**Kick-off: large-format CNC sheet router**

Our dealers keep losing cabinet, sign and plastics shops that buy full 5 x 12 ft sheets and now saw them before machining. We need a floor-standing, three-axis CNC router with a vacuum table that takes the whole sheet. Plan for 100 machines a year. It sells in the middle of the market: cost matters, but not ahead of a true cut.

**Work**
- Sheet of 3,658 x 1,524 mm, located by hand. A 12 mm cutter must pass right round its outside in one clamping.
- Blocks 150 mm thick must pass through. The table carries 400 kg, spread.
- 400 N side force at the cutter. Panels true to 0.3 mm over a metre.
- Rapids of 30 m/min along and across the table and 12 m/min vertically.
- 6 kW at 18,000 rpm. Customers own ISO 30 holders. Eight tools, up to 3 kg each, change without the operator.

**Site**
- Everything that moves stays within a 5.7 x 4.6 m bay, not counting the hose to the ceiling.
- Loading height 700 to 950 mm. Floors are uneven.
- At most 2.2 t, set down by fork truck.
- Wood and plastic dust, one shift a day for ten years.
- Connections: 150 mm ceiling dust duct, 75 mm vacuum pipe, 6 bar air, 230 V three-phase.

**Safety**
- Stop buttons at the loading end and on whatever travels. A stop must neither drop the head nor release the sheet.
- The control cabinet, vacuum pump and perimeter guard are separate projects.

**Making it**
We have the usual machine builder's shop: turning, medium-sized milling, saws, sheet cutting and folding, welding, panel routing, painting and assembly. Regular suppliers cover castings, forgings, extrusions, plastic and rubber mouldings, gears, springs, heat treatment, plating, printed parts, circuit boards and machining too big for us.

The designer's answer:

**What a 12 ft sheet does to the layout**

A moving table would need twice its own length. With a 3.9 m table that is 7.8 m, and the bay is 5.7 m. So the sheet lies still and a gantry runs over it.

The table is 3,900 x 1,630 mm with its top at 820 mm. Travel is 4,080 mm along, 2,435 mm across and 300 mm vertically. The tightest edge is the loading end, where the tool's axis runs 9 mm past the sheet, so a 12 mm cutter clears by 3 mm. The beam's underside is 198 mm above the 2 mm mat, which passes a 150 mm block.

**Where the tools live**

A fixed tool row at the table's end could cost a 4 m trip, 8 s each way at 0.5 m/s. I hang a carousel on the gantry's far end instead, so a tool change needs no travel along the table. Eight forks sit on a 155 mm radius. The spindle enters one along the beam and backs out before the carousel turns.

The price is an overhanging beam and close fits: the carousel's disc passes 5 mm from the spindle's nose. The near overhang mirrors the far one, though the near stroke uses little of it.

**Driving four metres**

A 32 mm ball screw 4.4 m long may turn at only about 220 rpm before it whips. With a 32 mm lead that is 7 m/min, so long axes get racks, module 2, with 20-tooth pinions.

Driving one side only would leave 400 N at the other rack twisting the gantry by 400 x 1.7 = 680 N m, against guide blocks 276 mm apart. So each side has its own motor.

A 2.4 N m servo straight on a 20 mm pitch radius gives 120 N. A 90:18 belt stage raises that to 0.9 x 2.4 x 5 / 0.02 = 540 N. One motor turn moves 25.1 mm, so 30 m/min needs about 1,200 rpm. With the cutter at the sheet's near edge, that side takes about 394 of the 400 N. Cross travel uses the same unit, also at 540 N.

A sensor slows the gantry before either end. Should it fail, a full-speed hit on the far side is estimated at 52 J, and the drive's 900 N add 23 J over a 25 mm stroke. A 40 mm polyurethane buffer could use only about 57 J, as the 24 mm saddle misses part of its face. The long axis therefore has hydraulic buffers for 130 J. With half as much again for an uneven stroke, they push back with 1.5 x 75 / 0.025 = 4,500 N. That pulls the inner stop screws with 2.6 kN each and bends the 16 mm stop angle to about 115 MPa across its screw holes, which M6 and S235 bear easily.

**Keeping the pinions in mesh**

A fixed centre distance would need backlash for every error in a 4.3 m rack. Each drive therefore swings on a pivot level with the rack's pitch line, so the driving force has no lever on it. Only the separating force does: 900 N x tan 20° = 328 N at the current limit.

On the long axis a 440 N spring, 146 mm from the pivot, gives 440 x 146 / 88 = 730 N at the pinion. The drive's own weight takes part of the rest. On the cross axis the weight helps, and 240 N is enough. A jack screw slackens the spring for service.

The swinging plate is anodised 6061 between thrust washers. Shims hold its end play to 0.03 to 0.08 mm, because the pinion overhangs and would rock.

**A frame that is machined after it is welded**

The base has two 350 x 120 x 6 mm S235 tubes, eight cross members and three leg stations 1,900 mm apart. With the carriage out at the changer, the far rail carries about 400 kg. Midway between legs the tube sags 3,900 x 1,900³ / (48 x 210,000 x 81.2 million) = 0.03 mm.

The beam is a 400 x 200 x 6 mm tube. A 400 N push bends it about 0.006 mm between its supports. Its depth is there to set the cross rails 308 mm apart against the tilt of the head.

Rail and rack seats are flat bars, sawn thick and welded on. A contractor's portal mill then faces them in one set-up, since no welded frame this long stays straight. All rails are size 25, screwed against shoulders, with double-wiper blocks for the dust.

**Supports, covers and sheet metal**

Each gantry support needs a saddle over the blocks, bosses for the drive and a head under the beam. At 200 a year a sand casting in A356 with a 16 mm wall gives all three in one piece. It asks for 2.5° draft and milling stock on every seat.

The rounded drive housings are rotationally moulded in 4 mm HDPE, which suits 100 of each. Four screws free each one. Frame plates are laser cut, the thick leg soles plasma cut; the hood and trays are folded.

**The vertical axis**

The stroke is short, so a 16 x 5 ball screw works: 12 m/min is 2,400 rpm. The 1.9 N m servo gives 0.9 x 1.9 x 2π / 0.005 = 2,150 N. The slide weighs about 50 kg, and an air cylinder carries 415 N of that. The motor's spring-applied brake has to hold the head when power goes: without air, 50 x 9.81 x 0.005 / 2π = 0.4 N m.

The spindle is bought complete: air cooled, 6 kW, 18,000 rpm, with an ISO 30 drawbar.

**Holding the sheet and catching the dust**

One 3.9 m phenolic top would weigh over 200 kg, so there are four panels. They are screwed down at 30 mm, then skimmed to 25 mm and grooved by the machine itself, which makes the table parallel to its own travel.

Each panel is a vacuum zone with its own valve. Even 0.1 bar over a 1.39 x 0.79 m zone presses with 11 kN. At a friction of 0.2 that holds 2.2 kN against the 400 N cut. Four tabs swing up from two of the table's edges to locate the sheet, which then covers every gasket.

A foot with a brush rim surrounds the cutter and feeds a 150 mm hose. An air cylinder lifts it 200 mm for tool changes.

**Cables, assembly and service**

One energy chain runs from the base to the far support. Cables then pass through the hollow beam to a second chain behind it. Air lines follow the same way.

The order is base, vacuum pipes, rails, table, supports, beam, carriage, drives, head, changer, drive housings, cable chains, hood, bellows and hoses. Gaskets and mats go in last, once the table is skimmed and grooved. Drive units are built on the bench. The far housing's cable slot is open, so the housing slides off with the cables in place.

**Against the brief**

- Sheet and cutter path: met, but at the loading end only 3 mm is left before the buffers, and the last 35 mm of travel runs at creep speed.
- 150 mm blocks: met, 198 mm.
- 400 kg: met. The longest panel span sees about 1 MPa where the deepest groove leaves 13 mm. The worst foot carries about 8 kN of its 20 kN.
- 400 N cut: drives and beam carry it; hold-down on the porous mat, which leaks at its edges, is to be tested.
- 30 and 12 m/min: met. They need 1,200 and 2,400 rpm; the motors' rated power and torque give about 3,000.
- 6 kW, 18,000 rpm, ISO 30: met by the bought spindle.
- Eight tools: met. The forks' grip on a 3 kg tool is to be tested.
- 0.3 mm over a metre: to be tested with a cut square, once the head's give at the cutter under 400 N is worked out.
- Bay: met, 5.16 x 4.13 m swept of 5.7 x 4.6 m.
- Loading height: met, 822 mm on the mat, within 700 to 950 mm. Six levelling feet take up the floor.
- 2.2 t: met, estimated at 1.8 t; adding up the assemblies gives nearer 1.9 t.
- Fork truck: open. It takes a large truck with forks about 2.9 m long, as the beam's overhang keeps its mast 2 m from the machine's middle. Buyers have yet to be asked whether they can get one. The gantry must be locked over the middle leg. Parked at the rear, it puts the centre of mass at the rear fork pocket, and the machine can tip. A strap can work loose, so two M6 x 30 screws hold the near support to a lug on the base, with two 3 mm washers on each to fill the gap. Tightened to 9 kN each, they hold 0.15 x 18 = 2.7 kN by friction alone, about half the gantry's weight. Screws and washers are supplied with the machine and come out before it is switched on; the model shows it in use, without them.
- Ten years in dust: not shown. The lives of rails, ball screw, bearings and belts must be calculated, and the wipers tested.
- Connections: met for dust, vacuum and air. The three-phase supply ends at the cabinet, which feeds the machine through a connector box.
- Stops: buttons sit on both beam ends and at the loading end, and the brake holds the head if its rating, which the supplier must confirm, exceeds 0.4 N m. That the vacuum stays on depends on the cabinet, which must keep pump and zone valves powered, and is to be tested.
- Cost: not costed; the parts list must be priced before release.

Weak spots, all still open:
- The ball screw's upper bearing block is held along its axis by friction alone. Its two M6 screws give 0.15 x 18 = 2.7 kN, so it can slip at the motor's 3,000 N limit. It needs a dowel or a ledge, which the model lacks.
- If the carriage overruns toward the changer at full speed, the raised head has 10 mm beyond the buffer's face before it strikes. The solid buffers are estimated to stop it in 8.5 mm, which is to be tested; if they don't, harder ones must go in.
- The short dust hose comes within 14 mm of fully closed. If it binds in a trial fit, the spigot must be shortened.

design.py (build123d, millimetres) builds the pieces and their assembly, and ends with product, the parts list, where each made piece names the folder of its shop programs. Its other words: bodies: what moves as one, the first standing still; joins: how the copies of a body hold; joints: a tree, each at 0 in the pose drawn; stops: copies that meet at the end of a range; couples: gears, screws, belts and cables; springs: their two ends; cables: drawn only; order: each copy with the way it comes from, and how far; show: about six seconds of the product at work; slings: cloth or cord fast to two bodies; carries: the load of its use; yearly: how many are made in a year; spec: the ratings, loads, sizes and flows of such a product; drives: what moves each axis; tools: tool points with their payload. Part 1 of 6:

FILE: design.py
"""Moving-gantry sheet router: 5 x 12 ft vacuum table, rack-driven X and Y, ball-screw Z, rotary tool changer."""

import math
from functools import cache
from typing import NamedTuple

from build123d import *


PX, NX, PY, NY, PZ, NZ = (1, 0, 0), (-1, 0, 0), (0, 1, 0), (0, -1, 0), (0, 0, 1), (0, 0, -1)
BOTH = (-1, 1)

# ---- Standard parts ----
PITCH = {3: 0.5, 4: 0.7, 5: 0.8, 6: 1, 8: 1.25, 10: 1.5, 12: 1.75, 20: 2.5}  # ISO 261
CLEARANCE = {3: 3.4, 4: 4.5, 5: 5.5, 6: 6.6, 8: 9, 10: 11, 12: 13.5}  # ISO 273
COUNTERBORE = {5: 10, 6: 11, 8: 14}
CAP_HEAD = {3: (5.5, 2.5), 4: (7, 3), 5: (8.5, 4), 6: (10, 5), 8: (13, 6), 10: (16, 8), 12: (18, 10)}  # ISO 4762: head, key
BUTTON_HEAD = {4: (7.6, 2.2, 2.5), 5: (9.5, 2.75, 3), 6: (10.5, 3.3, 4)}  # ISO 7380: head, height, key
WASHER_6, THICK_WASHER_6, END_WASHER_8, LOCK_WASHER_8 = (6.4, 12, 1.6), (6.4, 17, 3), (8.4, 30, 3), (8.7, 13.5, 2.5)  # ISO 7089, DIN 7349, plain, DIN 25201
CLINCH = {4: (5.4, 7.9), 5: (6.4, 8.7)}  # self-clinching nut: shank, body
WASHER_5, SEAT_WASHER_8, THRUST_WASHER, PIVOT_BUSH = (5.3, 10, 1), (8.4, 24, 2), (10.2, 20, 1), (10, 12, 15)  # ISO 7089, ISO 7093, plain, ISO 3547
SHOULDER_SCREW = {6: (5, 9.5, 4.5, 3), 10: (8, 13, 7, 5)}  # ISO 7379: thread, its length, head's height, key
DISC_SPRING, SPRING_PIN, SHIM = (6.2, 12.5, 0.5, 0.85), (2.4, 4, 16), (10.1, 16, 0.1)  # DIN 2093 B 12.5 with its free height, ISO 8752, DIN 988
LEAD_IN, DOWEL_PRESS, DOWEL_SLIP = 0.5, 9.97, 10.03
RAIL_W, RAIL_H, RAIL_PITCH, RAIL_END, RAIL_SHOULDER = 23, 22, 60, 20, 2  # size 25 profile rail, ISO 12090, and the shoulder that it is set against
BLOCK_L, BLOCK_W, GUIDE_H, BLOCK_HOLES = 84, 70, 36, (45, 57)  # its flanged block
MODULE, PINION_TEETH, BACKLASH = 2, 20, 0.1
PINION_R = MODULE * PINION_TEETH / 2
RACK_FACE, RACK_BACK, RACK_HOLE, RACK_PITCH = 20, 23, 13, 180  # back and screws measured from the pitch line
BUFFER, Z_BUFFER = (40, 40, 8), (20, 20, 6)  # diameter, length, stud
X_BUFFER = (25, 1.5, 25, 100)  # hydraulic: thread, its pitch, stroke, length behind the stop's face
SENSOR_L, SENSOR_PLUG, SENSOR_OUT, Z_SENSOR_OUT = 48, 10, 8, 14
SENSOR_TAB, SENSOR_GAP, BRAKING_WAY, CHANGER_ZONE = (60, 36, 4), (4, 6), 35, 200  # the gaps of X and Y; the travel that is left beyond a sensor's middle

# ---- Base ----
TABLE_L, TABLE_W, TABLE_T, TABLE_TOP = 3900, 1630, 25, 820
PANEL_L, PANELS = 890, 3
REAR_PANEL_L = TABLE_L - PANELS * PANEL_L
PANEL_X = [-(k + 0.5) * PANEL_L for k in range(PANELS)] + [REAR_PANEL_L / 2 - TABLE_L]
PANEL_SCREWS, JOINT_SCREWS, JOINT_EDGE = {PANEL_L: (-370, 0, 370), REAR_PANEL_L: (-540, -180, 180, 540)}, (-380, 0, 380), 20
GRID, GROOVE_W, GROOVE_DEPTH, GASKET_OUT, GASKET_R = 50, 6, 5, 20, 8  # the vacuum grid under the mats
GRID_W, GRID_L = 1350, {PANEL_L: 750, REAR_PANEL_L: 850}
GRID_Y, GRID_X = -40, {PANEL_L: 0, REAR_PANEL_L: 100}  # a 3658 x 1524 sheet on the stops covers every gasket
FEEDER_W, FEEDER_DEPTH = 14, 12  # eight mouths at each port pass what its DN40 valve does
SHEET_STOP, SHEET_STOP_X, SHEET_STOP_Y = (35, 20, 4), (310, 420, 180), -615  # tabs that swing up to locate a sheet
SHEET_STOP_HEEL, SHEET_STOP_PIN, SHEET_STOP_PIVOT = (8, 12), 10.5, (6, 6)  # the notch's radii, the pin's, and the screw's shoulder
MAT_W, MAT_T, FRONT_MAT, REAR_MAT = 1504, 2, (-2660, -42), (-3850, -2680)
BASE_L, BASE_HALF, SIDE_W, SIDE_H, TUBE_WALL, TUBE_R, CAP_T = 4680, 825, 120, 350, 6, 12, 8
BASE_X, BASE_TOP = -BASE_L / 2, TABLE_TOP - TABLE_T
SIDE_Y, SIDE_Z, SIDE_BOTTOM = BASE_HALF - SIDE_W / 2, BASE_TOP - SIDE_H / 2, BASE_TOP - SIDE_H
INSIDE_W = 2 * (BASE_HALF - SIDE_W)
END_T, END_SETBACK, OPENING_D, OPENING_Y, OPENING_Z = 10, 25, 76, (-480, -190, 190, 480), 568
CROSS_W, CROSS_H, CROSS_WALL = 80, 80, 5
CROSS_X = [-k * PANEL_L / 2 for k in range(1, 2 * PANELS + 1)] + [PANEL_X[-1], CROSS_W / 2 - TABLE_L]
LEG_X, LEG_W, LEG_T, LEG_BOTTOM, LEG_TOE, LEG_SHOULDER = (-475, -2375, -4275), 210, 8, 85, 920, 785
LEG_H, LEG_GAP, LEG_TONGUE = SIDE_BOTTOM - LEG_BOTTOM, LEG_W - 2 * LEG_T, 75
WEB_Y, SOLE_W, SOLE_T, FOOT_Y = 770, 140, 20, 875
GUSSET_L, GUSSET_H, GUSSET_Y = 140, 190, 721
FORK_W, FORK_H, FORK_L, FORK_X = 250, 150, 210, (-2750, -1900)  # it is lifted with the gantry locked over the middle leg
LOCK_LUG, LOCK_GAP = (120, 100, 12), 2 * THICK_WASHER_6[2]  # for transport two M6 x 30 hold the near support to it, with two washers on each in the gap
HEADER_D, HEADER_WALL, HEADER_Y, HEADER_X, NIPPLE_L = 75, 3.6, OPENING_Y[1], (-4740, -220), 24  # PVC pipe, ISO 1452
RISER_D, RISER_WALL, RISER_L, PORT_X, PORT_D, TEE_FLOOR, VALVE_H = 50, 2.4, 90, 100, 56, 44, 103
X_RAIL_Y, X_RAIL_Z, X_RAIL_SCREWS = 868, 707, 75
LEDGE_L, LEDGE_W, LEDGE_T, STOP_PAD_L = 1500, 60, 15, 80  # each seat is butt welded from lengths that fit this shop's mill, and faced from end to end on a portal mill
X_RAIL_PADS, X_RACK_PADS, Y_RAIL_PADS, Y_RACK_PADS = 3, 3, 3, 2
RACK_PAD_L, X_RACK_PAD, Y_RACK_PAD, RACK_GAP = 1440, (14, 14), (55, 15), 1
PAD_BAR_T, WELD_LAND = 22, 6  # where a pad stands on a wall, a land of the raw bar keeps the face mill off wall and weld
X_RACK_Y, X_RACK_Z = BASE_HALF + X_RACK_PAD[1] + RACK_FACE / 2, X_RAIL_Z - LEDGE_T - RACK_GAP - RACK_BACK
STOP_LEG, STOP_T, STOP_L, STOP_HEIGHT, STOP_SPREAD, STOP_SCREWS = 65, 16, 50, 48, 13, (28, 52)
HOLDER_Z, HOLDER_OUT, HOLDER_H, HOLDER_SCREWS, HANG_X, SPANNER_Y = 638, 70, 45, 25, 52, 70
HOLDER_RECESS = (24, 4)  # the tools' heads sit in it, behind a lip
JUNCTION_AT, JUNCTION_GLAND, JUNCTION_LUGS, SWITCH_Z, REGULATOR_Z, SERVICE_Y, SERVICE_LUGS = (645, 630), (42, 30), 88, 665, 535, 28, 48
BASE_EARTH_X, EARTH_LANE, EARTH_LUG_L, EARTH_LUG_H, CLIP_Z, CLIP_LOOP = -2090, -64, 18, 3.5, 500, (10, 4)

# ---- Travel, from the parked pose ----
X_RANGE, Y_RANGE, Z_RANGE = (-110, 3970), (-1490, 945), (-295, 5)  # the cutter runs out past every edge of a sheet that lies against the stops

# ---- Gantry: x from the beam's middle, heights from its underside ----
GANTRY_X, GANTRY_Z = -4270, 1020
BEAM_L, BEAM_W, BEAM_H, BEAM_CAP_T, BELLOWS_PLATE_T = 3960, 200, 400, 10, 6  # the near overhang mirrors the far one
BEAM_END = BEAM_L / 2 + BEAM_CAP_T
SUPPORT_Y, SUPPORT_W, SUPPORT_WALL, SUPPORT_BOTTOM, DRIVE_FACE = 907, 314, 16, -464, 20
SUPPORT_CREASE, SUPPORT_TUCK, SUPPORT_ROUND, TOE_L, TOE_H, TOE_WALL = 66, 25, 32, 53, 84, 16
DRAFT, CAST_R, CAST_STOCK, PARTING_STOCK = 2.5, 3, 3, 5.5  # what is milled off grows with the draft toward the parting
HEAD_RUN_OUT, SADDLE_RUN_OUT = 6, 1  # these cuts end so far from the cast wall
GUSSET_WALL, GUSSET_END, BOSS_D = 18, (-316, 48), 34
SADDLE_L, SADDLE_W, SADDLE_T, X_BLOCKS = 370, 75, 24, 138
HEAD_L, HEAD_W, HEAD_T, BEAM_FOOT_T, HEAD_BOLTS, WAY_D = 280, 120, 21, 19, (224, 54), 50
HEAD_Y = SUPPORT_Y + HEAD_W / 2
SHEET_T, SHEET_R, COVER_HOLE = 2, 2, 6.6  # welded covers have wide holes for their M5 screws
HOUSING_OUT, HOUSING_MOUTH, HOUSING_WASTE, HOUSING_WALL, HOUSING_LAND = (362, 512), 20, 5, 4, 130  # the near and the far one
HOUSING_UNDERCUT, HOUSING_CHAMFER, HOUSING_KNEES, HOUSING_NOTCH = 52, (88, 118), (50, 90), (-58, HEAD_W + 3)
HOUSING_SCREWS, HOUSING_SCREW_OUT, HOUSING_HOLE, HOUSING_GAP, FLOOR_SCREWS = (-90, -296), 35, 8, 0.4, (55, 85)
GUSSET_HALF = SUPPORT_W / 2 - HOUSING_WALL - HOUSING_GAP
X_PINION_H = X_RACK_Z - PINION_R - GANTRY_Z
Y_PAD_L, Y_PAD_W, Y_PAD_T, Y_RAIL_H, Y_RAIL_SCREWS = 1320, 40, 10, (42, 350), 66
Y_RACK_AT, Y_STOP_X = (60, 380, 460), -30  # under the bellows
CHAIN_WAY, BOX_WAY = (650, 180), (1800, 300)  # cable holes in the beam
BELLOWS_X, BELLOWS_H, PLEAT, PLEATS, BELLOWS_SCREWS = (-90, 164), (-145, 100), 30, (70, 50), ((35, 112), (105, 112))  # from the beam's top
CHAIN_W, CHAIN_H, CHAIN_R, CHAIN_WALL, CHAIN_LINK, CHAIN_TAB, CHAIN_SCREWS = 110, 40, 100, 1.5, 50, 13, 45
X_CHAIN_AT, Y_CHAIN_AT, X_CHAIN_END, Y_CHAIN_END, ARM_T = (-2340, 1045, 308), (-195, 260, 160), -130, -170, 8
TRAY_X, TRAY_Y, TRAY_H, TRAY_SCREW_X, TRAY_SCREW_H = (-1330, 210), (-95, 67), (90, 40), (-1270, -620, 140), (52, 77)
TAIL_X, TAIL_SCREW_X = (-2230, TRAY_X[0] - 1), (-2160, -1390)  # the second length of the X chain's tray
BOX_X, BOX_H, BOX_L, BOX_LIP, BOARD_SIZE, BOARD_H, STANDOFF_L = (-360, -240), 290, 368, 22, (290, 90, 1.6), 215, 8
RISE_X, ENTRY_W, ENTRY_Y, ENTRY_R = 10, 40, (-120, 64), 10  # where the cables leave the X chain for the far housing
LANES = {  # across the X chain: place, diameter
    "gantry earth": (48, 5), "far x": (39, 10), "near x": (28, 10), "y": (17, 10), "z": (6, 10),
    "spindle": (-7, 14), "release": (-18, 6), "balance": (-25, 6), "control": (-33, 8), "signals": (-41, 6), "carriage earth": (-48, 5),
}
STOP_BUTTON_H, STATION_LUGS, BASE_STATION = 80, 42, (-70, 620)

# ---- Rack drive ----
# Three alike, with z along the pinion from its middle and +y toward the rack
PINION_OFFSET, SEAT_Z, SWING_PLAY, SWING, OVERTRAVEL = 40, 78, 0.05, 3, 1
PIVOT, GUIDES, SHOULDER_D, SHOULDER_L, WINDOW_D = (-88, 20), ((78, 54), (-74, -42)), 10, 20, 98
PLATE_Z, DRIVE_T = SEAT_Z + THRUST_WASHER[2], SHOULDER_L - 2 * (THRUST_WASHER[2] + SWING_PLAY) - SHIM[2]
SPRING_X, SPRING_TOP, SPRING_D, SPRING_COILS, SPRING_FITTED, SPRING_FREE = 58, 18, 18, 9, 52, 64
X_SPRING_WIRE, Y_SPRING_WIRE = 3.2, 2.8  # 440 and 240 N: the drive's weight works against the spring on X and with it on Y
SPRING_SEAT, SPRING_GUIDE, GUIDE_COLLAR, GUIDE_SOCKET, JACK_SCREW, JACK_TRAVEL = (42, 16), (11, 44), 6, (8.2, 3), (8, 45), 20
SHROUD_Z, SHROUD_BORE, SHROUD_FLAT = -12, 48, 15  # the cartridge's nose closes round the pinion to 3 mm from the rack
PINION_W, SHAFT_D, SHAFT_SHOULDER_D, SHAFT_END, BEARING_6204, BEARING_Z = 22, 20, 27, 127, (20, 28.6, 47, 14), (19, 69)
SEAT_D, PULLEY_SEAT_D, RELIEF = 20.01, 19.98, (19.4, 2)
CARTRIDGE_D, CARTRIDGE_Z, CARTRIDGE_LIP_D, FLANGE_D, FLANGE_T, FLANGE_PCD, RECESS = 60, (16, 82.8), 41, 84, 10, 70, 4
BELT_PITCH, BELT_W, BELT_Z, PULLEY_TEETH, MOTOR_X, PULLEY_Z = 5, 15, 113, (18, 90), 127.1, (102, 128)  # HTD 550-5M
KEY_W, KEY_L, KEY_Z, KEY_DEPTH = 6, 20, 114, 3.5  # DIN 6885 A
MOTOR_KEY, MOTOR_KEY_Z = dict(width=5, floor=4), -18  # DIN 6885 A
RISER_H, RISER_SCREWS, MOTOR_PLATE_T, TENSION = 30, (40, 110), 10, 6
MOTOR_Z = PLATE_Z + DRIVE_T + RISER_H + MOTOR_PLATE_T
RACK_MOTOR = dict(frame=86, length=135, pilot=73, square=69.6, screw=6, shaft=35)  # NEMA 34
Z_MOTOR = dict(frame=60, length=205, pilot=50, square=49.5, screw=5, shaft=30)  # 60 mm servo flange
MOTOR_SHAFT_D, MOTOR_FLANGE_T, PLUG_BACK, PLUG_OUT = 14, 10, 33, 18

# ---- Carriage and slide: y from the tool's axis ----
CARRIAGE_Y, CARRIAGE_W, CARRIAGE_T, CARRIAGE_H, TOWER_W, Y_BLOCKS = 660, 350, 25, (5, 560, 800), 300, 132
CARRIAGE_BACK = BEAM_W / 2 + Y_PAD_T + GUIDE_H
CARRIAGE_FRONT = CARRIAGE_BACK + CARRIAGE_T
CHEEK_T, CHEEK_BACK, CHEEK_H, CHEEK_SCREWS, HOOD_SCREWS = 15, -135, (8, 160), (25, 80, 140), ((-100, 142), (110, 142))  # from the beam's top
CHEEK_Y = (CARRIAGE_W - CHEEK_T) / 2
HOOD_TOP, HOOD_CHAMFER, HOOD_HEM = 292, (127, 67), 124
COVER_NOTCH, COVER_SCREWS, Y_ARM_SCREWS = (32, 138), {-1: (50, 115), 1: (21, 149)}, {-1: (-127, -112), 1: (-112,)}  # in the near and the far cheek
Z_RAIL_Y, Z_RAIL_MIDDLE, Z_RAIL_SCREWS, Z_BLOCKS, Z_SEAT_W = 90, 415, 13, (400, 730), 28
Z_RAIL_X = CARRIAGE_FRONT - RAIL_SHOULDER
CHANNEL_W, CHANNEL_DEPTH, SCREW_HEIGHT, MOTOR_SLOT = 70, 12, 25, 540
PILLOW_W = CHANNEL_W - 0.3  # bearing blocks and motor mount find their line in the channel as the nut is run up to each
SCREW_X = CARRIAGE_FRONT - CHANNEL_DEPTH + SCREW_HEIGHT
SCREW_D, SCREW_LEAD, NUT_D, NUT_FLANGE_D, NUT_PCD = 16, 5, 28, 48, 38  # DIN 69051 form B
BEARING_7001, BEARING_6000, BEARING_NIP = (12, 17.1, 28, 8), (10, 15.1, 26, 8), 0.1  # the fixed pair stands proud, so that the retainer clamps its outer rings
STEADY_FLOAT = 1  # room under the lower bearing, so that the fixed pair alone locates the screw
STEADY_H, FIXED_H, NUT_BLOCK_H, COUPLING_H, MOUNT_H = (70, 90), (465, 490), (400, 440), (510, 546), (550, 562)
PILLOW_TOP, PILLOW_SCREWS, RETAINER_SCREWS, RETAINER_T, MOUNT_SCREWS, NUT_BLOCK_SCREWS = 18, 25.5, (24, 28), 4, 44, (42, 20)
SLIDE_W, SLIDE_T, SLIDE_H, SLIDE_CUTAWAY = 260, 20, (145, 775), (30, 290)
SLIDE_BACK = Z_RAIL_X + GUIDE_H
SLIDE_FRONT = SLIDE_BACK + SLIDE_T
SPINDLE_PLATE, SPINDLE_PLATE_H, SPINDLE_PLATE_SCREWS, SPINDLE_SCREWS = (200, 300, 15), 505, (172, 190), (70, 220)
SPINDLE_W, NOSE_D, NOSE_L, SPINDLE_L, GAUGE_H = 140, 100, 165, 500, 185  # at its lowest the gauge line is 88 mm above the mat
TOOL_X = SLIDE_FRONT + SPINDLE_PLATE[2] + SPINDLE_W / 2
TAPER_D, TAPER_L, HOLDER_L, GROOVE_D, GROOVE_AT, CUTTER_D, TOOL_L = 31.75, 47.8, 70, 44, 11, 12, 118  # ISO 7388-1, size 30, with a DIN 6527 L cutter
TOP_T, TOP_SCREWS, Z_BUFFER_Y, Z_SENSOR_Y = 15, (-130, -60, 60, 130), -70, 75
BALANCE_AT, BALANCE_L, LUG_H, LUG_SCREWS = (260, -112), 390, (280, 305), 9
DUCT_D, DUCT_WALL, DUCT_FLANGE_D, DUCT_FLANGE_T, DUCT_PCD, HOSE_WALL, HOSE_RIB, HOSE_PITCH, CUFF = 150, 1.5, 186, 3, 170, 1.5, 2.5, 30, 40
TUBE_AT, TUBE_H, SPIGOT_AT, SPIGOT_L, DUST_FOOT_T, BRUSH_L = (260, 60), (754, 1135), (310, 80), 120, 10, 65  # from the tool's axis
BRUSH_W, FOOT_HALF, FOOT_H, FOOT_LIFT, SKIRT_X, SKIRT_T, SKIRT_SCREWS = 12, 75, 135, 200, (-50, 310), 3, (-35, 75, 185, 295)
LIFT_BODY, LIFT_H, LIFT_PLATE, LIFT_BORE, LIFT_ROD, LIFT_GUIDES, LIFT_SCREWS = (42, 94, 250), 358, (38, 90, 10), 25, 12, (16, 34), (38, 200)
LIFT_X, LIFT_Y = (SPINDLE_W + LIFT_BODY[0]) / 2, 20
GUARD_X, GUARD_H, GUARD_R, GUARD_WALL, GUARD_GAP, GUARD_FLANGE = (74, 165), 190, 35, 3, 3, (14, 4)  # it is hollow
HOSE_PATH, HOSE_BEND = ((0, 0), (0, 635), (870, -835), (1030, 465)), 170  # it goes on to the shop's ceiling duct
GLAND_AT, CONDUIT_H, CONDUIT_BOW = (-170, -70), (770, 950), (110, 270)

# ---- Tool changer ----
CAROUSEL_AT, POCKETS, POCKET_GAUGE_H, DISC_D, DISC_T, DISC_H = (365, 1745), 8, 105, 228, 10, 100  # at the pick-up the rim stays 5 mm from the spindle's nose, and the next fork as far from the Z rail
PICKUP_Y = 1600  # the spindle enters a fork along y, and backs out again before the carousel turns
POCKET = (TOOL_X - CAROUSEL_AT[0], PICKUP_Y - CAROUSEL_AT[1])
FORK_SCREWS, FORK_T = (54, 72), 12
HUB_D, HUB_L, HUB_FLANGE, HUB_PCD, HUB_PILOT, HUB_RELIEF_D, HUB_GRIP = 60, 148, (108, 12), 86, (50, 5), 36, 30
SHELF_W, SHELF_T, SHELF_H, GEARBOX_PILOT, GEARBOX_PCD = 110, 20, 262, 60, 85
SHELF_ROOT, SHELF_SCREWS = (170, 240), (-24, 0, 24)  # shelf and arm meet behind the motor, just clear of the bellows
CHANGER_ARM_T, CHANGER_BOLTS = 20, [(x, h) for x in (-60, 60) for h in (160, 225)]
DRIVER_SIZE, DRIVER_X, DRIVER_TOP, DRIVER_SCREWS, DRIVER_SPACER = (155, 212, 60), 418, 190, 18, (60, 30)
STAY_W, STAY_X, STAY_SCREWS = 20, (110, 455), (130, 210)  # its root is screwed behind the arm
STAY_Y, STAY_H = BEAM_END + CHANGER_ARM_T + STAY_W / 2, DRIVER_TOP + DRIVER_SPACER[1] + STAY_W / 2


# ---- Features that many pieces share ----
class Holes(NamedTuple):
    """Like holes that start at points and run along way. sink is a counterbore's diameter and depth."""

    kind: str
    d: float
    points: list
    way: tuple
    depth: float
    blind: bool = False
    sink: tuple = (0, 0)
    pitch: float = 0

    @property
    def drilled(self):
        """The depth of a blind thread's core hole."""
        return self.depth + 3 * self.pitch

    @property
    def from_behind(self):
        return self._replace(points=[tuple(Vector(p) + Vector(self.way) * self.depth) for p in self.points], way=tuple(-c for c in self.way))


def clearance(size, points, way, depth, sunk=0):
    return Holes("drilled", CLEARANCE[size], points, way, depth, sink=(COUNTERBORE[size], sunk) if sunk else (0, 0))


def tapped(size, points, way, depth, blind=False, pitch=None):
    return Holes("tapped", size, points, way, depth, blind, pitch=pitch or PITCH[size])


def grid(xs, ys, z=0):
    return [(x, y, z) for x in xs for y in ys]


def pair(half, middle=0):
    return (middle - half, middle + half)


def square(size, z=0, middle=(0, 0)):
    return grid(pair(size[0] / 2, middle[0]), pair(size[1] / 2, middle[1]), z)


def circle(pcd, z=0, start=45):
    return [(pcd / 2 * math.cos(math.radians(start + 90 * k)), pcd / 2 * math.sin(math.radians(start + 90 * k)), z) for k in range(4)]


def row(count, pitch):
    return [(k - (count - 1) / 2) * pitch for k in range(count)]


def level(points, z):
    return [(p[0], p[1], z) for p in points]


def span(ends):
    return ends[1] - ends[0]


def middle(ends):
    return (ends[0] + ends[1]) / 2


def frame(origin, x=PX, z=PZ):
    return Plane(origin, x_dir=x, z_dir=z).location


STANDING, HANGING = (Align.CENTER, Align.CENTER, Align.MIN), (Align.CENTER, Align.CENTER, Align.MAX)


def drill(table):
    """Cuts a table of holes into the part being built."""
    for holes in table.values():
        with Locations(*[Plane(p, z_dir=holes.way) for p in holes.points]):
            Cylinder(holes.d / 2, holes.depth, align=STANDING, mode=Mode.SUBTRACT)
            if holes.sink[1]:
                Cylinder(holes.sink[0] / 2, holes.sink[1], align=STANDING, mode=Mode.SUBTRACT)
            if holes.blind and holes.pitch:
                Cylinder((holes.d - holes.pitch) / 2, holes.drilled, align=STANDING, mode=Mode.SUBTRACT)
            if holes.kind in ("bored", "reamed"):
                Cone(holes.d / 2 + LEAD_IN, holes.d / 2, LEAD_IN, align=STANDING, mode=Mode.SUBTRACT)


def outline(corners, plane=Plane.XY):
    """A sketch through corners (x, y) or (x, y, radius)."""
    if sum(a[0] * b[1] - a[1] * b[0] for a, b in zip(corners, [*corners[1:], corners[0]])) < 0:
        corners = corners[::-1]
    with BuildSketch(plane) as sketch:
        Polygon(*[c[:2] for c in corners], align=None)
        for x, y, radius in (c for c in corners if len(c) > 2):
            fillet(sketch.vertices().sort_by_distance((x, y, 0))[0], radius)
    return sketch.sketch


def oblong(xs, ys, *radius):
    return [(xs[0], ys[0], *radius), (xs[1], ys[0], *radius), (xs[1], ys[1], *radius), (xs[0], ys[1], *radius)]


def turned(corners, mode=Mode.ADD):
    """Revolves a half section of (radius, z) about the part's z."""
    revolve(outline(corners, Plane.XZ), Axis.Z, mode=mode)


def hollow_section(width, height, wall, plane):
    with BuildSketch(plane) as sketch:
        RectangleRounded(width, height, 2 * wall)
        RectangleRounded(width - 2 * wall, height - 2 * wall, wall, mode=Mode.SUBTRACT)
    return sketch.sketch


def ring(outside, inside, plane=Plane.XY):
    with BuildSketch(plane) as sketch:
        Circle(outside / 2)
        Circle(inside / 2, mode=Mode.SUBTRACT)
    return sketch.sketch


class Folding:
    """Sheet bent about lines along y. corners (x, z) run anticlockwise along its outside; stations are their places in the flat."""

    K = 0.38

    def __init__(self, *corners, thickness=SHEET_T, radius=SHEET_R):
        self.thickness, self.radius = thickness, radius
        legs = [Vector(b[0] - a[0], 0, b[1] - a[1]) for a, b in zip(corners, corners[1:])]
        self.angles = [a.get_angle(b) for a, b in zip(legs, legs[1:])]
        self.allowances = [math.radians(a) * (radius + self.K * thickness) for a in self.angles]
        self.losses = [0, *((radius + thickness) * math.tan(math.radians(a / 2)) - b / 2 for a, b in zip(self.angles, self.allowances)), 0]
        self.stations = [0]
        for k, leg in enumerate(legs):
            self.stations.append(self.stations[-1] + leg.length - self.losses[k] - self.losses[k + 1])
        self.length = self.stations[-1]
        self.places = [frame((x, 0, z), leg, leg.cross(Vector(PY))) * Pos(-self.along(k, 0), 0, 0) for k, ((x, z), leg) in enumerate(zip(corners, legs))]  # of the flat, on each leg

    def along(self, leg, distance):
        """The place in the flat of a point so far from that leg's first corner."""
        return self.stations[leg] - self.losses[leg] + distance

    def fold(self, flat):
        """Adds the blank, bent, to the part being built."""
        def strip(start, end):
            return flat.face().intersect(Face.make_rect(end - start, 6000, Plane(((start + end) / 2, 0, 0)))).faces()

        start = 0
        for place, station, angle, allowance in zip(self.places, self.stations[1:], [*self.angles, 0], [*self.allowances, 0]):
            end = station - allowance / 2
            for face in strip(start, end):
                extrude(place * face, amount=self.thickness, dir=Plane(place).z_dir)
            if angle:
                hinge = Pos(end, 0, self.thickness + self.radius)
                for box in (face.bounding_box() for face in strip(end, end + 0.01)):
                    section = Face.make_rect(box.size.Y, self.thickness, Plane((end, box.center().Y, self.thickness / 2), x_dir=PY, z_dir=PX))
                    revolve(place * section, Axis((0, 0, 0), NY).located(place * hinge), angle)
                start = end + allowance


def blank(corners, holes=()):
    """A flat blank with round holes (diameter, points)."""
    with BuildSketch() as sketch:
        add(outline(corners))
        for diameter, points in holes:
            with Locations(*[p[:2] for p in points]):
                Circle(diameter / 2, mode=Mode.SUBTRACT)
    return sketch.sketch


# ---- Standard parts ----
def hex_socket(key, top, depth):
    with BuildSketch(Plane.XY.offset(top)) as sketch:
        RegularPolygon(key / 2, 6, major_radius=False)
    extrude(sketch.sketch, amount=-depth, mode=Mode.SUBTRACT)


@cache
def make_cap_screw(size, length):
    head, key = CAP_HEAD[size]
    with BuildPart() as screw:
        turned([(0, -length), (size / 2, -length), (size / 2, 0), (head / 2, 0), (head / 2, size), (0, size)])
        hex_socket(key, size, 0.55 * size)
    return screw.part


@cache
def make_button_screw(size, length):
    head, height, key = BUTTON_HEAD[size]
    with BuildPart() as screw:
        turned([(0, -length), (size / 2, -length), (size / 2, 0), (head / 2, 0), (head / 2, height, 0.85 * height), (0, height)])
        hex_socket(key, height, 0.6 * height)
    return screw.part


def make_set_screw(size, length):
    with BuildPart() as screw:
        Cylinder(size / 2, length, align=HANGING)
        hex_socket(size / 2, 0, 0.4 * length)
    return screw.part


def make_shoulder_screw(diameter, length):
    (thread, thread_length, height, key), head, shank = SHOULDER_SCREW[diameter], CAP_HEAD[diameter][0] / 2, diameter / 2 - 0.02
    with BuildPart() as screw:
        turned([(0, -length - thread_length), (thread / 2, -length - thread_length), (thread / 2, -length), (shank, -length), (shank, 0), (head, 0), (head, height), (0, height)])
        hex_socket(key, height, 0.6 * height)
    return screw.part


def make_disc_springs():
    """Three discs in series, at their free height, about their middle plane."""
    inside, outside, thickness, height = DISC_SPRING
    with BuildPart() as stack:
        for z, way in zip(row(3, height), (1, -1, 1)):
            half = [(outside / 2, -height / 2), (outside / 2, thickness - height / 2), (inside / 2 + 0.3, height / 2)]
            turned([(r, z + way * h) for r, h in half + [((inside + outside) / 2 - r, -h) for r, h in half]])
    return stack.part


def make_nut(size, flats, height, insert=0):
    with BuildPart() as nut:
        with BuildSketch():
            RegularPolygon(flats / 2, 6, major_radius=False)
            Circle(size / 2, mode=Mode.SUBTRACT)
        extrude(amount=height)
        if insert:
            extrude(ring(flats - 1, size), amount=height + insert)
    return nut.part


def make_clinch_nut(size):
    shank, body = CLINCH[size]
    with BuildPart() as nut:
        turned([(size / 2, -0.9), (shank / 2, -0.9), (shank / 2, 0), (body / 2, 0), (body / 2, 2), (size / 2, 2)])
    return nut.part


def make_ring(inside, outside, length):
    with BuildPart() as piece:
        extrude(ring(outside, inside), amount=length)
    return piece.part


def make_inner_ring(bearing):
    return make_ring(bearing[0], bearing[1], bearing[3])


def make_outer_ring(bearing):
    return make_ring(bearing[1] + 0.1, bearing[2], bearing[3])


def make_dowel(diameter, length):
    with BuildPart() as dowel:
        Cylinder(diameter / 2, length, align=STANDING)
        chamfer(dowel.edges().filter_by(GeomType.CIRCLE), diameter / 10)
    return dowel.part


def key_section(z, width=KEY_W, floor=SHAFT_D / 2 - KEY_DEPTH):
    with BuildSketch(Plane((floor, 0, z), x_dir=PZ, z_dir=PX)) as sketch:
        SlotOverall(KEY_L, width)
    return sketch.sketch


HUB_KEYWAY = oblong((0, SHAFT_D / 2 + 2.8), pair(KEY_W / 2))  # DIN 6885


def make_key(width=KEY_W, **seat):
    with BuildPart() as key:
        extrude(key_section(0, width, **seat), amount=width)
    return key.part


def rail_section(play=0):
    half = [(RAIL_W / 2, 0), (RAIL_W / 2, 6), (8, 9.5), (8, 13), (RAIL_W / 2, 16.5), (RAIL_W / 2, 20), (9.5, RAIL_H + play)]
    return outline([(y + play, z) for y, z in half] + [(-y - play, z) for y, z in half[::-1]], Plane.YZ)


def rail_holes(count):
    return {"screws": clearance(6, grid(row(count, RAIL_PITCH), [0], RAIL_H), NZ, RAIL_H, sunk=9)}


def make_rail(count):
    with BuildPart() as rail:
        extrude(rail_section(), amount=(count - 1) * RAIL_PITCH / 2 + RAIL_END, both=True)
        drill(rail_holes(count))
    return rail.part


GUIDE_BLOCK_HOLES = {"screws": tapped(8, square(BLOCK_HOLES, GUIDE_H), NZ, 14)}


@cache
def make_guide_block():
    half = [(23, 5.5), (23, GUIDE_H - 14), (BLOCK_W / 2, GUIDE_H - 14), (BLOCK_W / 2, GUIDE_H)]
    with BuildPart() as block:
        extrude(outline(half + [(-y, z) for y, z in half[::-1]], Plane.YZ), amount=29, both=True)
        extrude(outline(oblong(pair(22.5), (6, GUIDE_H - 1), 2), Plane.YZ), amount=BLOCK_L / 2, both=True)  # end caps and wipers
        extrude(rail_section(0.02), amount=BLOCK_L, both=True, mode=Mode.SUBTRACT)
        drill(GUIDE_BLOCK_HOLES)
    return block.part


def rack_holes(pads):
    return {"screws": clearance(6, grid(row(pads * RACK_PAD_L // RACK_PITCH, RACK_PITCH), [RACK_HOLE], RACK_FACE / 2), NZ, RACK_FACE, sunk=7)}


def make_rack(pads):
    """A run of butted racks, drawn as one, with its teeth toward -y and a tooth gap at its middle."""
    pitch, slope = math.pi * MODULE, math.tan(math.radians(20))
    teeth = 2 * int(pads * RACK_PAD_L / pitch / 2)
    root, tip = pitch / 4 + 1.25 * MODULE * slope, pitch / 4 - MODULE * slope
    tooth, end = [(-root, 1.25 * MODULE), (-tip, -MODULE), (tip, -MODULE), (root, 1.25 * MODULE)], teeth * pitch / 2
    with BuildPart() as rack:
        corners = [(x + dx, y) for x in row(teeth, pitch) for dx, y in tooth]
        corners = [(-end, RACK_BACK), (-end, 1.25 * MODULE), *corners, (end, 1.25 * MODULE), (end, RACK_BACK)]
        extrude(Face(Wire.make_polygon(level(corners, -RACK_FACE / 2))), amount=RACK_FACE, dir=PZ, clean=False)
        drill(rack_holes(pads))
    return rack.part


def make_buffer(diameter, length, stud):
    with BuildPart() as buffer:
        turned([(0, -10), (stud / 2, -10), (stud / 2, 0), (diameter / 2, 0), (diameter / 2, length, 0.15 * diameter), (0, length)])
    return buffer.part


def make_hydraulic_buffer():
    """Its head reaches as far out as a plain buffer."""
    (thread, _, stroke, tail), reach = X_BUFFER, BUFFER[1]
    with BuildPart() as damper:
        turned([(0, -tail), (thread / 2, -tail), (thread / 2, reach - 8 - stroke), (4, reach - 8 - stroke), (4, reach - 8), (11, reach - 8), (11, reach), (0, reach)])
    return damper.part


SENSOR_LEAD_Z = SENSOR_PLUG / 2 - SENSOR_L


def make_sensor():
    with BuildPart() as sensor:
        turned([(0, -SENSOR_L), (5, -SENSOR_L), (5, SENSOR_PLUG - SENSOR_L), (6, SENSOR_PLUG - SENSOR_L), (6, 0), (0, 0)])
        with Locations(Plane((0, 0, SENSOR_LEAD_Z), z_dir=PX)):
            Cylinder(4, SENSOR_PLUG, align=STANDING)  # the angled plug
    return sensor.part


def make_levelling_foot():
    with BuildPart() as foot:
        turned([(0, 0), (40, 0), (40, 8), (16, 18), (10, 18), (10, 140), (0, 140)])
        with BuildSketch(Plane.XY.offset(18)):
            RegularPolygon(12, 6, major_radius=False)
        extrude(amount=12)
    return foot.part


def motor_holes(motor):
    return {"screws": clearance(motor["screw"], square([motor["square"]] * 2, MOTOR_FLANGE_T), NZ, MOTOR_FLANGE_T)}


def make_motor(motor):
    """A servo's case on its flange face: stator with the socket on its side, then the encoder's cap."""
    width, length = motor["frame"], motor["length"]
    with BuildPart() as case:
        extrude(outline(oblong(pair(width / 2), pair(width / 2), 4)), amount=length - 15)
        with Locations(*square((width, width), MOTOR_FLANGE_T)):
            Box(width - motor["square"] + 13, width - motor["square"] + 13, length, align=STANDING, mode=Mode.SUBTRACT)
        turned([(0, length - 15), (0.42 * width, length - 15), (0.42 * width, length, 4), (0, length)])
        Cylinder(motor["pilot"] / 2 - 0.02, 2, align=HANGING)
        with Locations(Plane((-width / 2, 0, length - PLUG_BACK), z_dir=NX)):
            Cylinder(11, PLUG_OUT, align=STANDING)
        turned([(0, -2), (7.05, -2), (7.05, 19.9), (width / 4 + 0.5, 19.9), (width / 4 + 0.5, 0.6 * length + 0.1), (0, 0.6 * length + 0.1)], Mode.SUBTRACT)
        drill(motor_holes(motor))
    return case.part


def make_rotor(motor):
    radius, end, shaft = motor["frame"] / 4, 0.6 * motor["length"], MOTOR_SHAFT_D / 2
    with BuildPart() as rotor:
        turned([(0, -motor["shaft"]), (shaft - LEAD_IN, -motor["shaft"]), (shaft, LEAD_IN - motor["shaft"]), (shaft, 20), (radius, 20), (radius, end), (0, end)])
        if motor is RACK_MOTOR:
            extrude(key_section(MOTOR_KEY_Z, **MOTOR_KEY), amount=shaft, mode=Mode.SUBTRACT)
    return rotor.part


def pulley_radius(teeth):
    return teeth * BELT_PITCH / math.pi / 2 - 0.57  # HTD 5M, ISO 13050


def pulley_section(teeth, z):
    with BuildSketch(Plane.XY.offset(z)) as sketch:
        Circle(pulley_radius(teeth))
        with PolarLocations(pulley_radius(teeth), teeth):
            SlotOverall(4.3, 3.2, mode=Mode.SUBTRACT)
    return sketch.sketch


MOTOR_PULLEY_HOLES = {"set screw": tapped(4, [(0, 12, 16)], NY, 7)}


def make_motor_pulley():
    with BuildPart() as pulley:
        extrude(pulley_section(PULLEY_TEETH[0], -9), amount=18)
        turned([(0, -10), (16, -10), (16, -9), (0, -9)])
        turned([(0, 9), (16, 9), (16, 10), (12, 10), (12, 21), (0, 21)])
        Cylinder(MOTOR_SHAFT_D / 2 + 0.01, 50, mode=Mode.SUBTRACT)
        extrude(outline(oblong((0, MOTOR_SHAFT_D / 2 + 2.3), pair(MOTOR_KEY["width"] / 2))), amount=25, both=True, mode=Mode.SUBTRACT)
        drill(MOTOR_PULLEY_HOLES)
    return pulley.part


def make_pinion_pulley():
    with BuildPart() as pulley:
        extrude(pulley_section(PULLEY_TEETH[1], 0), amount=22)
        extrude(ring(124, 44, Plane.XY.offset(8)), amount=14, mode=Mode.SUBTRACT)
        Cylinder(22, span(PULLEY_Z), align=STANDING)
        Cylinder(SHAFT_D / 2, span(PULLEY_Z), align=STANDING, mode=Mode.SUBTRACT)
        extrude(outline(HUB_KEYWAY), amount=span(PULLEY_Z), mode=Mode.SUBTRACT)
    return pulley.part


def belt_loop(grow):
    small, large = (pulley_radius(teeth) + grow for teeth in PULLEY_TEETH)
    sine = (large - small) / MOTOR_X
    cosine = math.sqrt(1 - sine**2)
    with BuildSketch() as sketch:
        with BuildLine():
            first = ThreePointArc((large * sine, large * cosine), (-large, 0), (large * sine, -large * cosine))
            second = ThreePointArc((MOTOR_X + small * sine, -small * cosine), (MOTOR_X + small, 0), (MOTOR_X + small * sine, small * cosine))
            Line(first @ 1, second @ 0)
            Line(second @ 1, first @ 0)
        make_face()
    return sketch.sketch


def make_belt():
    with BuildPart() as belt:  # its teeth are left off
        extrude(belt_loop(1.7), amount=BELT_W / 2, both=True)
        extrude(belt_loop(0.02), amount=BELT_W, both=True, mode=Mode.SUBTRACT)
    return belt.part


SCREW_SHOULDER = FIXED_H[1] + BEARING_NIP - 2 * BEARING_7001[3]


def make_ball_screw():
    """z = 0 at the shoulder under the fixed bearings."""
    low, journal = STEADY_H[1] - 1 - SCREW_SHOULDER, (BEARING_6000[0] + 0.01) / 2
    with BuildPart() as screw:
        turned([(0, low - 8), (4.5, low - 8), (journal, low - 7.5), (journal, low), (7, low), (7, low + 1), (SCREW_D / 2, low + 2), (SCREW_D / 2, 0), (6, 0), (6, 32), (5, 32), (5, 50.5), (4.5, 51), (0, 51)])
    return screw.part


BALL_NUT_HOLES = {"screws": clearance(5, circle(NUT_PCD, 10), NZ, 10)}


def make_ball_nut():
    with BuildPart() as nut:
        turned([(SCREW_D / 2 + 0.05, -32), (NUT_D / 2 - 0.02, -32), (NUT_D / 2 - 0.02, 0), (NUT_FLANGE_D / 2, 0), (NUT_FLANGE_D / 2, 10), (SCREW_D / 2 + 0.05, 10)])
        Box(40, 60, 80, mode=Mode.INTERSECT)
        drill(BALL_NUT_HOLES)
    return nut.part


def make_coupling():
    length = span(COUPLING_H)
    with BuildPart() as coupling:
        turned([(5, 0), (15, 0), (15, 12), (13, 12), (13, length - 12), (15, length - 12), (15, length), (MOTOR_SHAFT_D / 2, length), (MOTOR_SHAFT_D / 2, length / 2), (5, length / 2)])
        with Locations((-10, 0, 5.5), (-10, 0, length - 5.5)):
            Box(20, 1.5, 11, mode=Mode.SUBTRACT)  # the clamp hubs' slits
    return coupling.part


LIFT_HOLES = {"screws": clearance(5, [(LIFT_BODY[0] / 2, y, LIFT_BODY[2] / 2 + h) for y, h, _ in square(LIFT_SCREWS)], NX, LIFT_BODY[0], sunk=6)}
SPINDLE_HOLES = {
    "screws": tapped(8, [(-SPINDLE_W / 2, y, SPINDLE_PLATE_H - GAUGE_H + h) for y in pair(SPINDLE_SCREWS[0] / 2) for h in row(3, SPINDLE_SCREWS[1] / 2)], PX, 16),
    "foot lift": tapped(5, [(SPINDLE_W / 2, LIFT_Y + y, LIFT_H - GAUGE_H + h) for _, y, h in LIFT_HOLES["screws"].points], NX, 12),
}
SPINDLE_PLUG = (-12, 120, SPINDLE_L + 20)


def make_spindle():
    """Stator housing with cooling ribs, tool-release cylinder and terminal box; z = 0 at the taper's gauge line."""
    with BuildPart() as body:
        with BuildSketch(Plane.XY.offset(NOSE_L)) as section:
            Rectangle(SPINDLE_W, SPINDLE_W)
            chamfer(section.vertices(), 16)
            with Locations(*grid(row(5, 18), pair(SPINDLE_W / 2))):
                Rectangle(6, 8, mode=Mode.SUBTRACT)
        extrude(amount=SPINDLE_L - NOSE_L)
        turned([(0, SPINDLE_L), (58, SPINDLE_L), (58, SPINDLE_L + 14), (50, SPINDLE_L + 14), (50, SPINDLE_L + 72), (58, SPINDLE_L + 72), (58, SPINDLE_L + 90, 5), (0, SPINDLE_L + 90)])
        extrude(outline(oblong((-50, 30), (60, 150), 8), Plane.XY.offset(SPINDLE_L)), amount=-75)
        with Locations(SPINDLE_PLUG):
            Cylinder(22, 20, align=HANGING)
        turned([(0, NOSE_L), (25.05, NOSE_L), (25.05, 199.9), (35.5, 199.9), (35.5, 400.1), (0, 400.1)], Mode.SUBTRACT)
        drill(SPINDLE_HOLES)
    return body.part


def make_spindle_nose():
    with BuildPart() as nose:
        turned([(25.05, 4), (36, 4), (36, 36), (NOSE_D / 2 - 4, 36), (NOSE_D / 2, 40), (NOSE_D / 2, NOSE_L), (25.05, NOSE_L)])
    return nose.part


TAPER_TIP = TAPER_D / 2 - TAPER_L * 7 / 48


def make_spindle_shaft():
    with BuildPart() as shaft:
        turned([(TAPER_D / 2, 0), (25, 0), (25, 200), (35, 200), (35, 400), (0, 400), (0, 75), (7, 75), (7, 62), (TAPER_TIP, 56), (TAPER_TIP, TAPER_L)])  # the drawbar's gripper is left out
    return shaft.part


def make_tool_holder():
    groove = [(25, -GROOVE_AT - 2.5), (GROOVE_D / 2, -GROOVE_AT - 2.5), (GROOVE_D / 2, 2.5 - GROOVE_AT), (25, 2.5 - GROOVE_AT)]
    nut = [(0, 35 - HOLDER_L), (CUTTER_D / 2, 35 - HOLDER_L), (CUTTER_D / 2, -HOLDER_L), (20, -HOLDER_L), (25, 5 - HOLDER_L), (25, 23 - HOLDER_L), (20, 23 - HOLDER_L)]
    stud = [(4.5, TAPER_L), (4.5, 66), (6.5, 66), (6.5, 69), (4.5, 72), (0, 72)]
    with BuildPart() as holder:
        turned([*nut, (20, -19), (25, -19), *groove, (25, -3), (TAPER_D / 2, -3), (TAPER_D / 2, 0), (TAPER_TIP, TAPER_L), *stud])
    return holder.part


def make_cutter():
    with BuildPart() as cutter:
        Cylinder(CUTTER_D / 2, TOOL_L - HOLDER_L + 35, align=STANDING)
        with BuildSketch():
            with PolarLocations(0, 2, start_angle=45):
                Polygon((CUTTER_D / 2, 0), (1.5, 0.8), (1.5, -8), (8, -8), (8, 4), (4.9, 4), align=None)  # a right-hand flute with its rake and relief
        extrude(amount=26, mode=Mode.SUBTRACT)
    return cutter.part


FORK_HOLES = {"screws": clearance(5, grid([0], FORK_SCREWS, -FORK_T / 2), PZ, FORK_T)}


def make_tool_fork():
    arm = [(24, -12), (27, -12), (27, 8), (20, 34)]
    with BuildPart() as fork:
        extrude(outline(arm + [(-x, y) for x, y in arm[::-1]]), amount=2.4, both=True)
        extrude(outline(oblong(pair(20), (27, FORK_SCREWS[1] + 8), 3)), amount=FORK_T / 2, both=True)
        Cylinder(GROOVE_D / 2, FORK_T, mode=Mode.SUBTRACT)
        extrude(outline([(-24, -12), (24, -12), (21.5, -5), (21.5, 0), (-21.5, 0), (-21.5, -5)]), amount=FORK_T, both=True, mode=Mode.SUBTRACT)
        drill(FORK_HOLES)
    return fork.part


GEARMOTOR_HOLES = {"screws": tapped(6, circle(GEARBOX_PCD), PZ, 14)}
HUB_TOP = DISC_H + DISC_T + HUB_L
GEARMOTOR_SHOULDER = SHELF_H + SHELF_T - HUB_TOP
GEARMOTOR_SHAFT_HOLES = {"end": tapped(8, [(0, 0, 1 - HUB_GRIP)], PZ, 19)}


def make_gearmotor():
    with BuildPart() as case:
        extrude(outline(oblong(pair(45), pair(45), 10)), amount=45)
        extrude(outline(oblong(pair(52), pair(52), 14), Plane.XY.offset(45)), amount=160)
        chamfer(case.edges().group_by(Axis.Z)[-1], 4)
        Cylinder(GEARBOX_PILOT / 2 - 0.02, 3, align=HANGING)
        Cylinder(12.55, 80, mode=Mode.SUBTRACT)
        with Locations(Plane((0, 52, 160), z_dir=PY)):
            Cylinder(9, PLUG_OUT, align=STANDING)
        drill(GEARMOTOR_HOLES)
    return case.part


def make_gearmotor_shaft():
    """z = 0 at the shoulder that the hub is drawn against."""
    radius, top = PULLEY_SEAT_D / 2, GEARMOTOR_SHOULDER + 39.9
    with BuildPart() as shaft:
        turned([(0, 1 - HUB_GRIP), (radius - 1, 1 - HUB_GRIP), (radius, 2 - HUB_GRIP), (radius, 0), (12.5, 0), (12.5, top), (0, top)])
        extrude(key_section(-HUB_GRIP / 2), amount=KEY_W, mode=Mode.SUBTRACT)
        drill(GEARMOTOR_SHAFT_HOLES)
    return shaft.part


DRIVER_HOLES = {"screws": tapped(6, grid(pair(DRIVER_SCREWS), [DRIVER_SIZE[1] / 2], DRIVER_SIZE[2] / 2), NY, 12)}


def lid_seam(width, height, radius, z):
    """Cuts the joint between a box and its lid."""
    with BuildSketch(Plane.XY.offset(z)) as sketch:
        Rectangle(width + 2, height + 2)
        RectangleRounded(width - 2, height - 2, radius - 1, mode=Mode.SUBTRACT)
    extrude(sketch.sketch, amount=1, mode=Mode.SUBTRACT)


def make_changer_driver():
    with BuildPart() as box:
        Box(*DRIVER_SIZE, align=STANDING)
        fillet(box.edges().filter_by(Axis.Z) + box.edges().group_by(Axis.Z)[-1], 6)
        lid_seam(*DRIVER_SIZE[:2], 6, DRIVER_SIZE[2] - 15)
        drill(DRIVER_HOLES)
    return box.part


def make_balance_cylinder():
    with BuildPart() as barrel:
        turned([(0, 30), (12, 30), (12, 0), (18, 0), (18, -25), (16.8, -25), (16.8, 25 - BALANCE_L), (18, 25 - BALANCE_L), (18, -BALANCE_L), (6.05, -BALANCE_L), (6.05, 25 - BALANCE_L), (16, 25 - BALANCE_L), (16, -25), (0, -25)])
        with Locations(*[Plane((0, -16, z), z_dir=NY) for z in (12 - BALANCE_L, -12)]):
            Cylinder(7, 16, align=STANDING)  # the air's fitting under the piston, a breather above it
    return barrel.part


def make_balance_rod():
    piston = CARRIAGE_H[2] - LUG_H[1] - 60
    with BuildPart() as rod:
        turned([(0, -38), (5, -38), (5, 0), (6, 0), (6, piston), (15.95, piston), (15.95, piston + 20), (0, piston + 20)])
    return rod.part


LIFT_VALVE, LIFT_VALVE_AT = (30, 26, 60), (LIFT_BODY[0] / 2 + 15, 0, 220)
LIFT_PLATE_HOLES = {"foot": tapped(5, square((24, 40)), PZ, LIFT_PLATE[2])}


def make_foot_lift():
    """A guided cylinder's body, with its valve in front."""
    with BuildPart() as body:
        Box(*LIFT_BODY, align=STANDING)
        chamfer(body.edges().filter_by(Axis.Z), 3)
        with Locations(LIFT_VALVE_AT):
            Box(*LIFT_VALVE)
        with Locations(*grid([0], pair(LIFT_GUIDES[1]))):
            Cylinder(LIFT_GUIDES[0] / 2 + 0.03, LIFT_BODY[2], align=STANDING, mode=Mode.SUBTRACT)
        turned([(0, 0), (LIFT_ROD / 2 + 0.05, 0), (LIFT_ROD / 2 + 0.05, 15), (LIFT_BORE / 2, 15), (LIFT_BORE / 2, 35 + FOOT_LIFT), (0, 35 + FOOT_LIFT)], Mode.SUBTRACT)
        drill(LIFT_HOLES)
    return body.part

def make_lift_rods():
    out = LIFT_H - FOOT_H - DUST_FOOT_T
    with BuildPart() as rods:
        Box(*LIFT_PLATE, align=STANDING)
        with Locations(*grid([0], pair(LIFT_GUIDES[1]))):
            Cylinder(LIFT_GUIDES[0] / 2, out + 90, align=STANDING)
        turned([(0, 0), (LIFT_ROD / 2, 0), (LIFT_ROD / 2, out + 15), (LIFT_BORE / 2 - 0.05, out + 15), (LIFT_BORE / 2 - 0.05, out + 35), (0, out + 35)])
        drill(LIFT_PLATE_HOLES)
    return rods.part


def hose(path):
    """Adds a corrugated hose along path, with a plain cuff beyond each end."""
    steps = 2 * round(path.length / HOSE_PITCH)
    planes = [Plane(path @ (k / steps), x_dir=Vector(PY).project_to_plane(Plane((0, 0, 0), z_dir=path % (k / steps))), z_dir=path % (k / steps)) for k in range(steps + 1)]
    rings = [(planes[0].offset(-CUFF), 0), *((plane, HOSE_RIB * (k % 2)) for k, plane in enumerate(planes)), (planes[-1].offset(CUFF), 0)]
    inner, outer = ([Edge.make_circle(DUCT_D / 2 + rib + wall, plane) for plane, rib in rings] for wall in (0, HOSE_WALL))
    skins = [Face.make_surface_from_curves(a, b) for side in (inner, outer) for a, b in zip(side, side[1:])]
    add(Solid(Shell(skins + [Face(Wire(outer[k]), [Wire(inner[k])]) for k in (0, -1)])).fix(), clean=False)


def make_overhead_hose():
    with BuildPart() as piece:
        with BuildLine(Plane.XZ, mode=Mode.PRIVATE) as path:
            FilletPolyline(*HOSE_PATH, radius=HOSE_BEND)
        hose(Wire(path.line.edges()))
    return piece.part


def make_stretch_hose():
    top = (TUBE_AT[0] - SPIGOT_AT[0], TUBE_AT[1] - SPIGOT_AT[1], TUBE_H[0] - SLIDE_H[0] - SPIGOT_L)
    with BuildPart() as piece:
        hose(Edge.make_spline([Vector(), Vector(top)], tangents=[Vector(PZ), Vector(PZ)]))
    return piece.part


def make_hose_clamp():
    inside = DUCT_D + 2 * HOSE_WALL
    with BuildPart() as clamp:
        extrude(ring(inside + 1.6, inside), amount=16)
        extrude(ring(inside + 1.6, DUCT_D), amount=-2)  # its step grips the tube beyond the hose's end
        with Locations((0, -inside / 2 - 6.2, 8)):
            Box(28, 12, 14)
            Cylinder(3.5, 34, rotation=(0, -90, 0), align=STANDING)
            with Locations((-40, 0, 0)):
                Box(16, 3, 26)  # the worm's thumb key
    return clamp.part


NOSE_X, NOSE_Y = pair(DUCT_FLANGE_D / 2, SPIGOT_AT[0]), SPIGOT_AT[1] + DUCT_FLANGE_D / 2
FOOT_RIM = [(-FOOT_HALF, -FOOT_HALF, 20), (NOSE_X[1], -FOOT_HALF, 90), (NOSE_X[1], NOSE_Y, 90), (NOSE_X[0] + 40, NOSE_Y, 90), (NOSE_X[0] - 30, FOOT_HALF, 30), (-FOOT_HALF, FOOT_HALF, 50)]
BRUSH_LINE = FOOT_HALF - BRUSH_W / 2
BRUSH_SCREWS = [(-BRUSH_LINE, -40), *grid((0, 168), [BRUSH_LINE]), (NOSE_X[1] - BRUSH_W / 2, 20)]
BRUSH_HOLES = {"screws": tapped(4, level(BRUSH_SCREWS, 0), NZ, 12)}


def make_dust_brush():
    """With the skirt it closes the foot's rim all round cutter and port."""
    with BuildPart() as brush:
        with BuildSketch():
            add(outline(FOOT_RIM))
            offset(amount=-BRUSH_W, mode=Mode.SUBTRACT)
            add(outline(oblong(SKIRT_X, pair(2 * BRUSH_W, -FOOT_HALF))), mode=Mode.SUBTRACT)
        extrude(amount=-BRUSH_L)
        drill(BRUSH_HOLES)
    return brush.part


def pleat(inset, width, z):
    """A band of the bellows' section, inset from its crest."""
    (back, front), (low, top) = BELLOWS_X, BELLOWS_H
    outer, inner = ([(front - k, low), (front - k, top - k), (back + k, top - k), (back + k, 1)] for k in (inset, inset + width))
    return outline(outer + inner[::-1], Plane.XY.offset(z))


def bellows_holes(length):
    return {"start": clearance(4, level(BELLOWS_SCREWS, SHEET_T), NZ, SHEET_T), "end": clearance(4, level(BELLOWS_SCREWS, length - SHEET_T), PZ, SHEET_T)}


def make_bellows(length, pleats):
    step = (length - 2 * SHEET_T) / (2 * pleats)
    with BuildPart() as bellows:
        loft([pleat((PLEAT - 2) * (k % 2), 2, SHEET_T + k * step) for k in range(2 * pleats + 1)], ruled=True)
        for z in (0, length - SHEET_T):
            extrude(pleat(0, PLEAT, z), amount=SHEET_T)
            extrude(outline(oblong((20, 120), (BELLOWS_H[1], HOOD_HEM - 2)), Plane.XY.offset(z)), amount=SHEET_T)
        drill(bellows_holes(length))
    return bellows.part


CHAIN_TOP = CHAIN_H + 2 * CHAIN_R


def chain_holes(end):
    return {"fixed": clearance(4, grid([CHAIN_TAB], pair(CHAIN_SCREWS), CHAIN_WALL), NZ, CHAIN_WALL), "moving": clearance(4, grid([end + CHAIN_TAB], pair(CHAIN_SCREWS), CHAIN_TOP - CHAIN_WALL), PZ, CHAIN_WALL)}
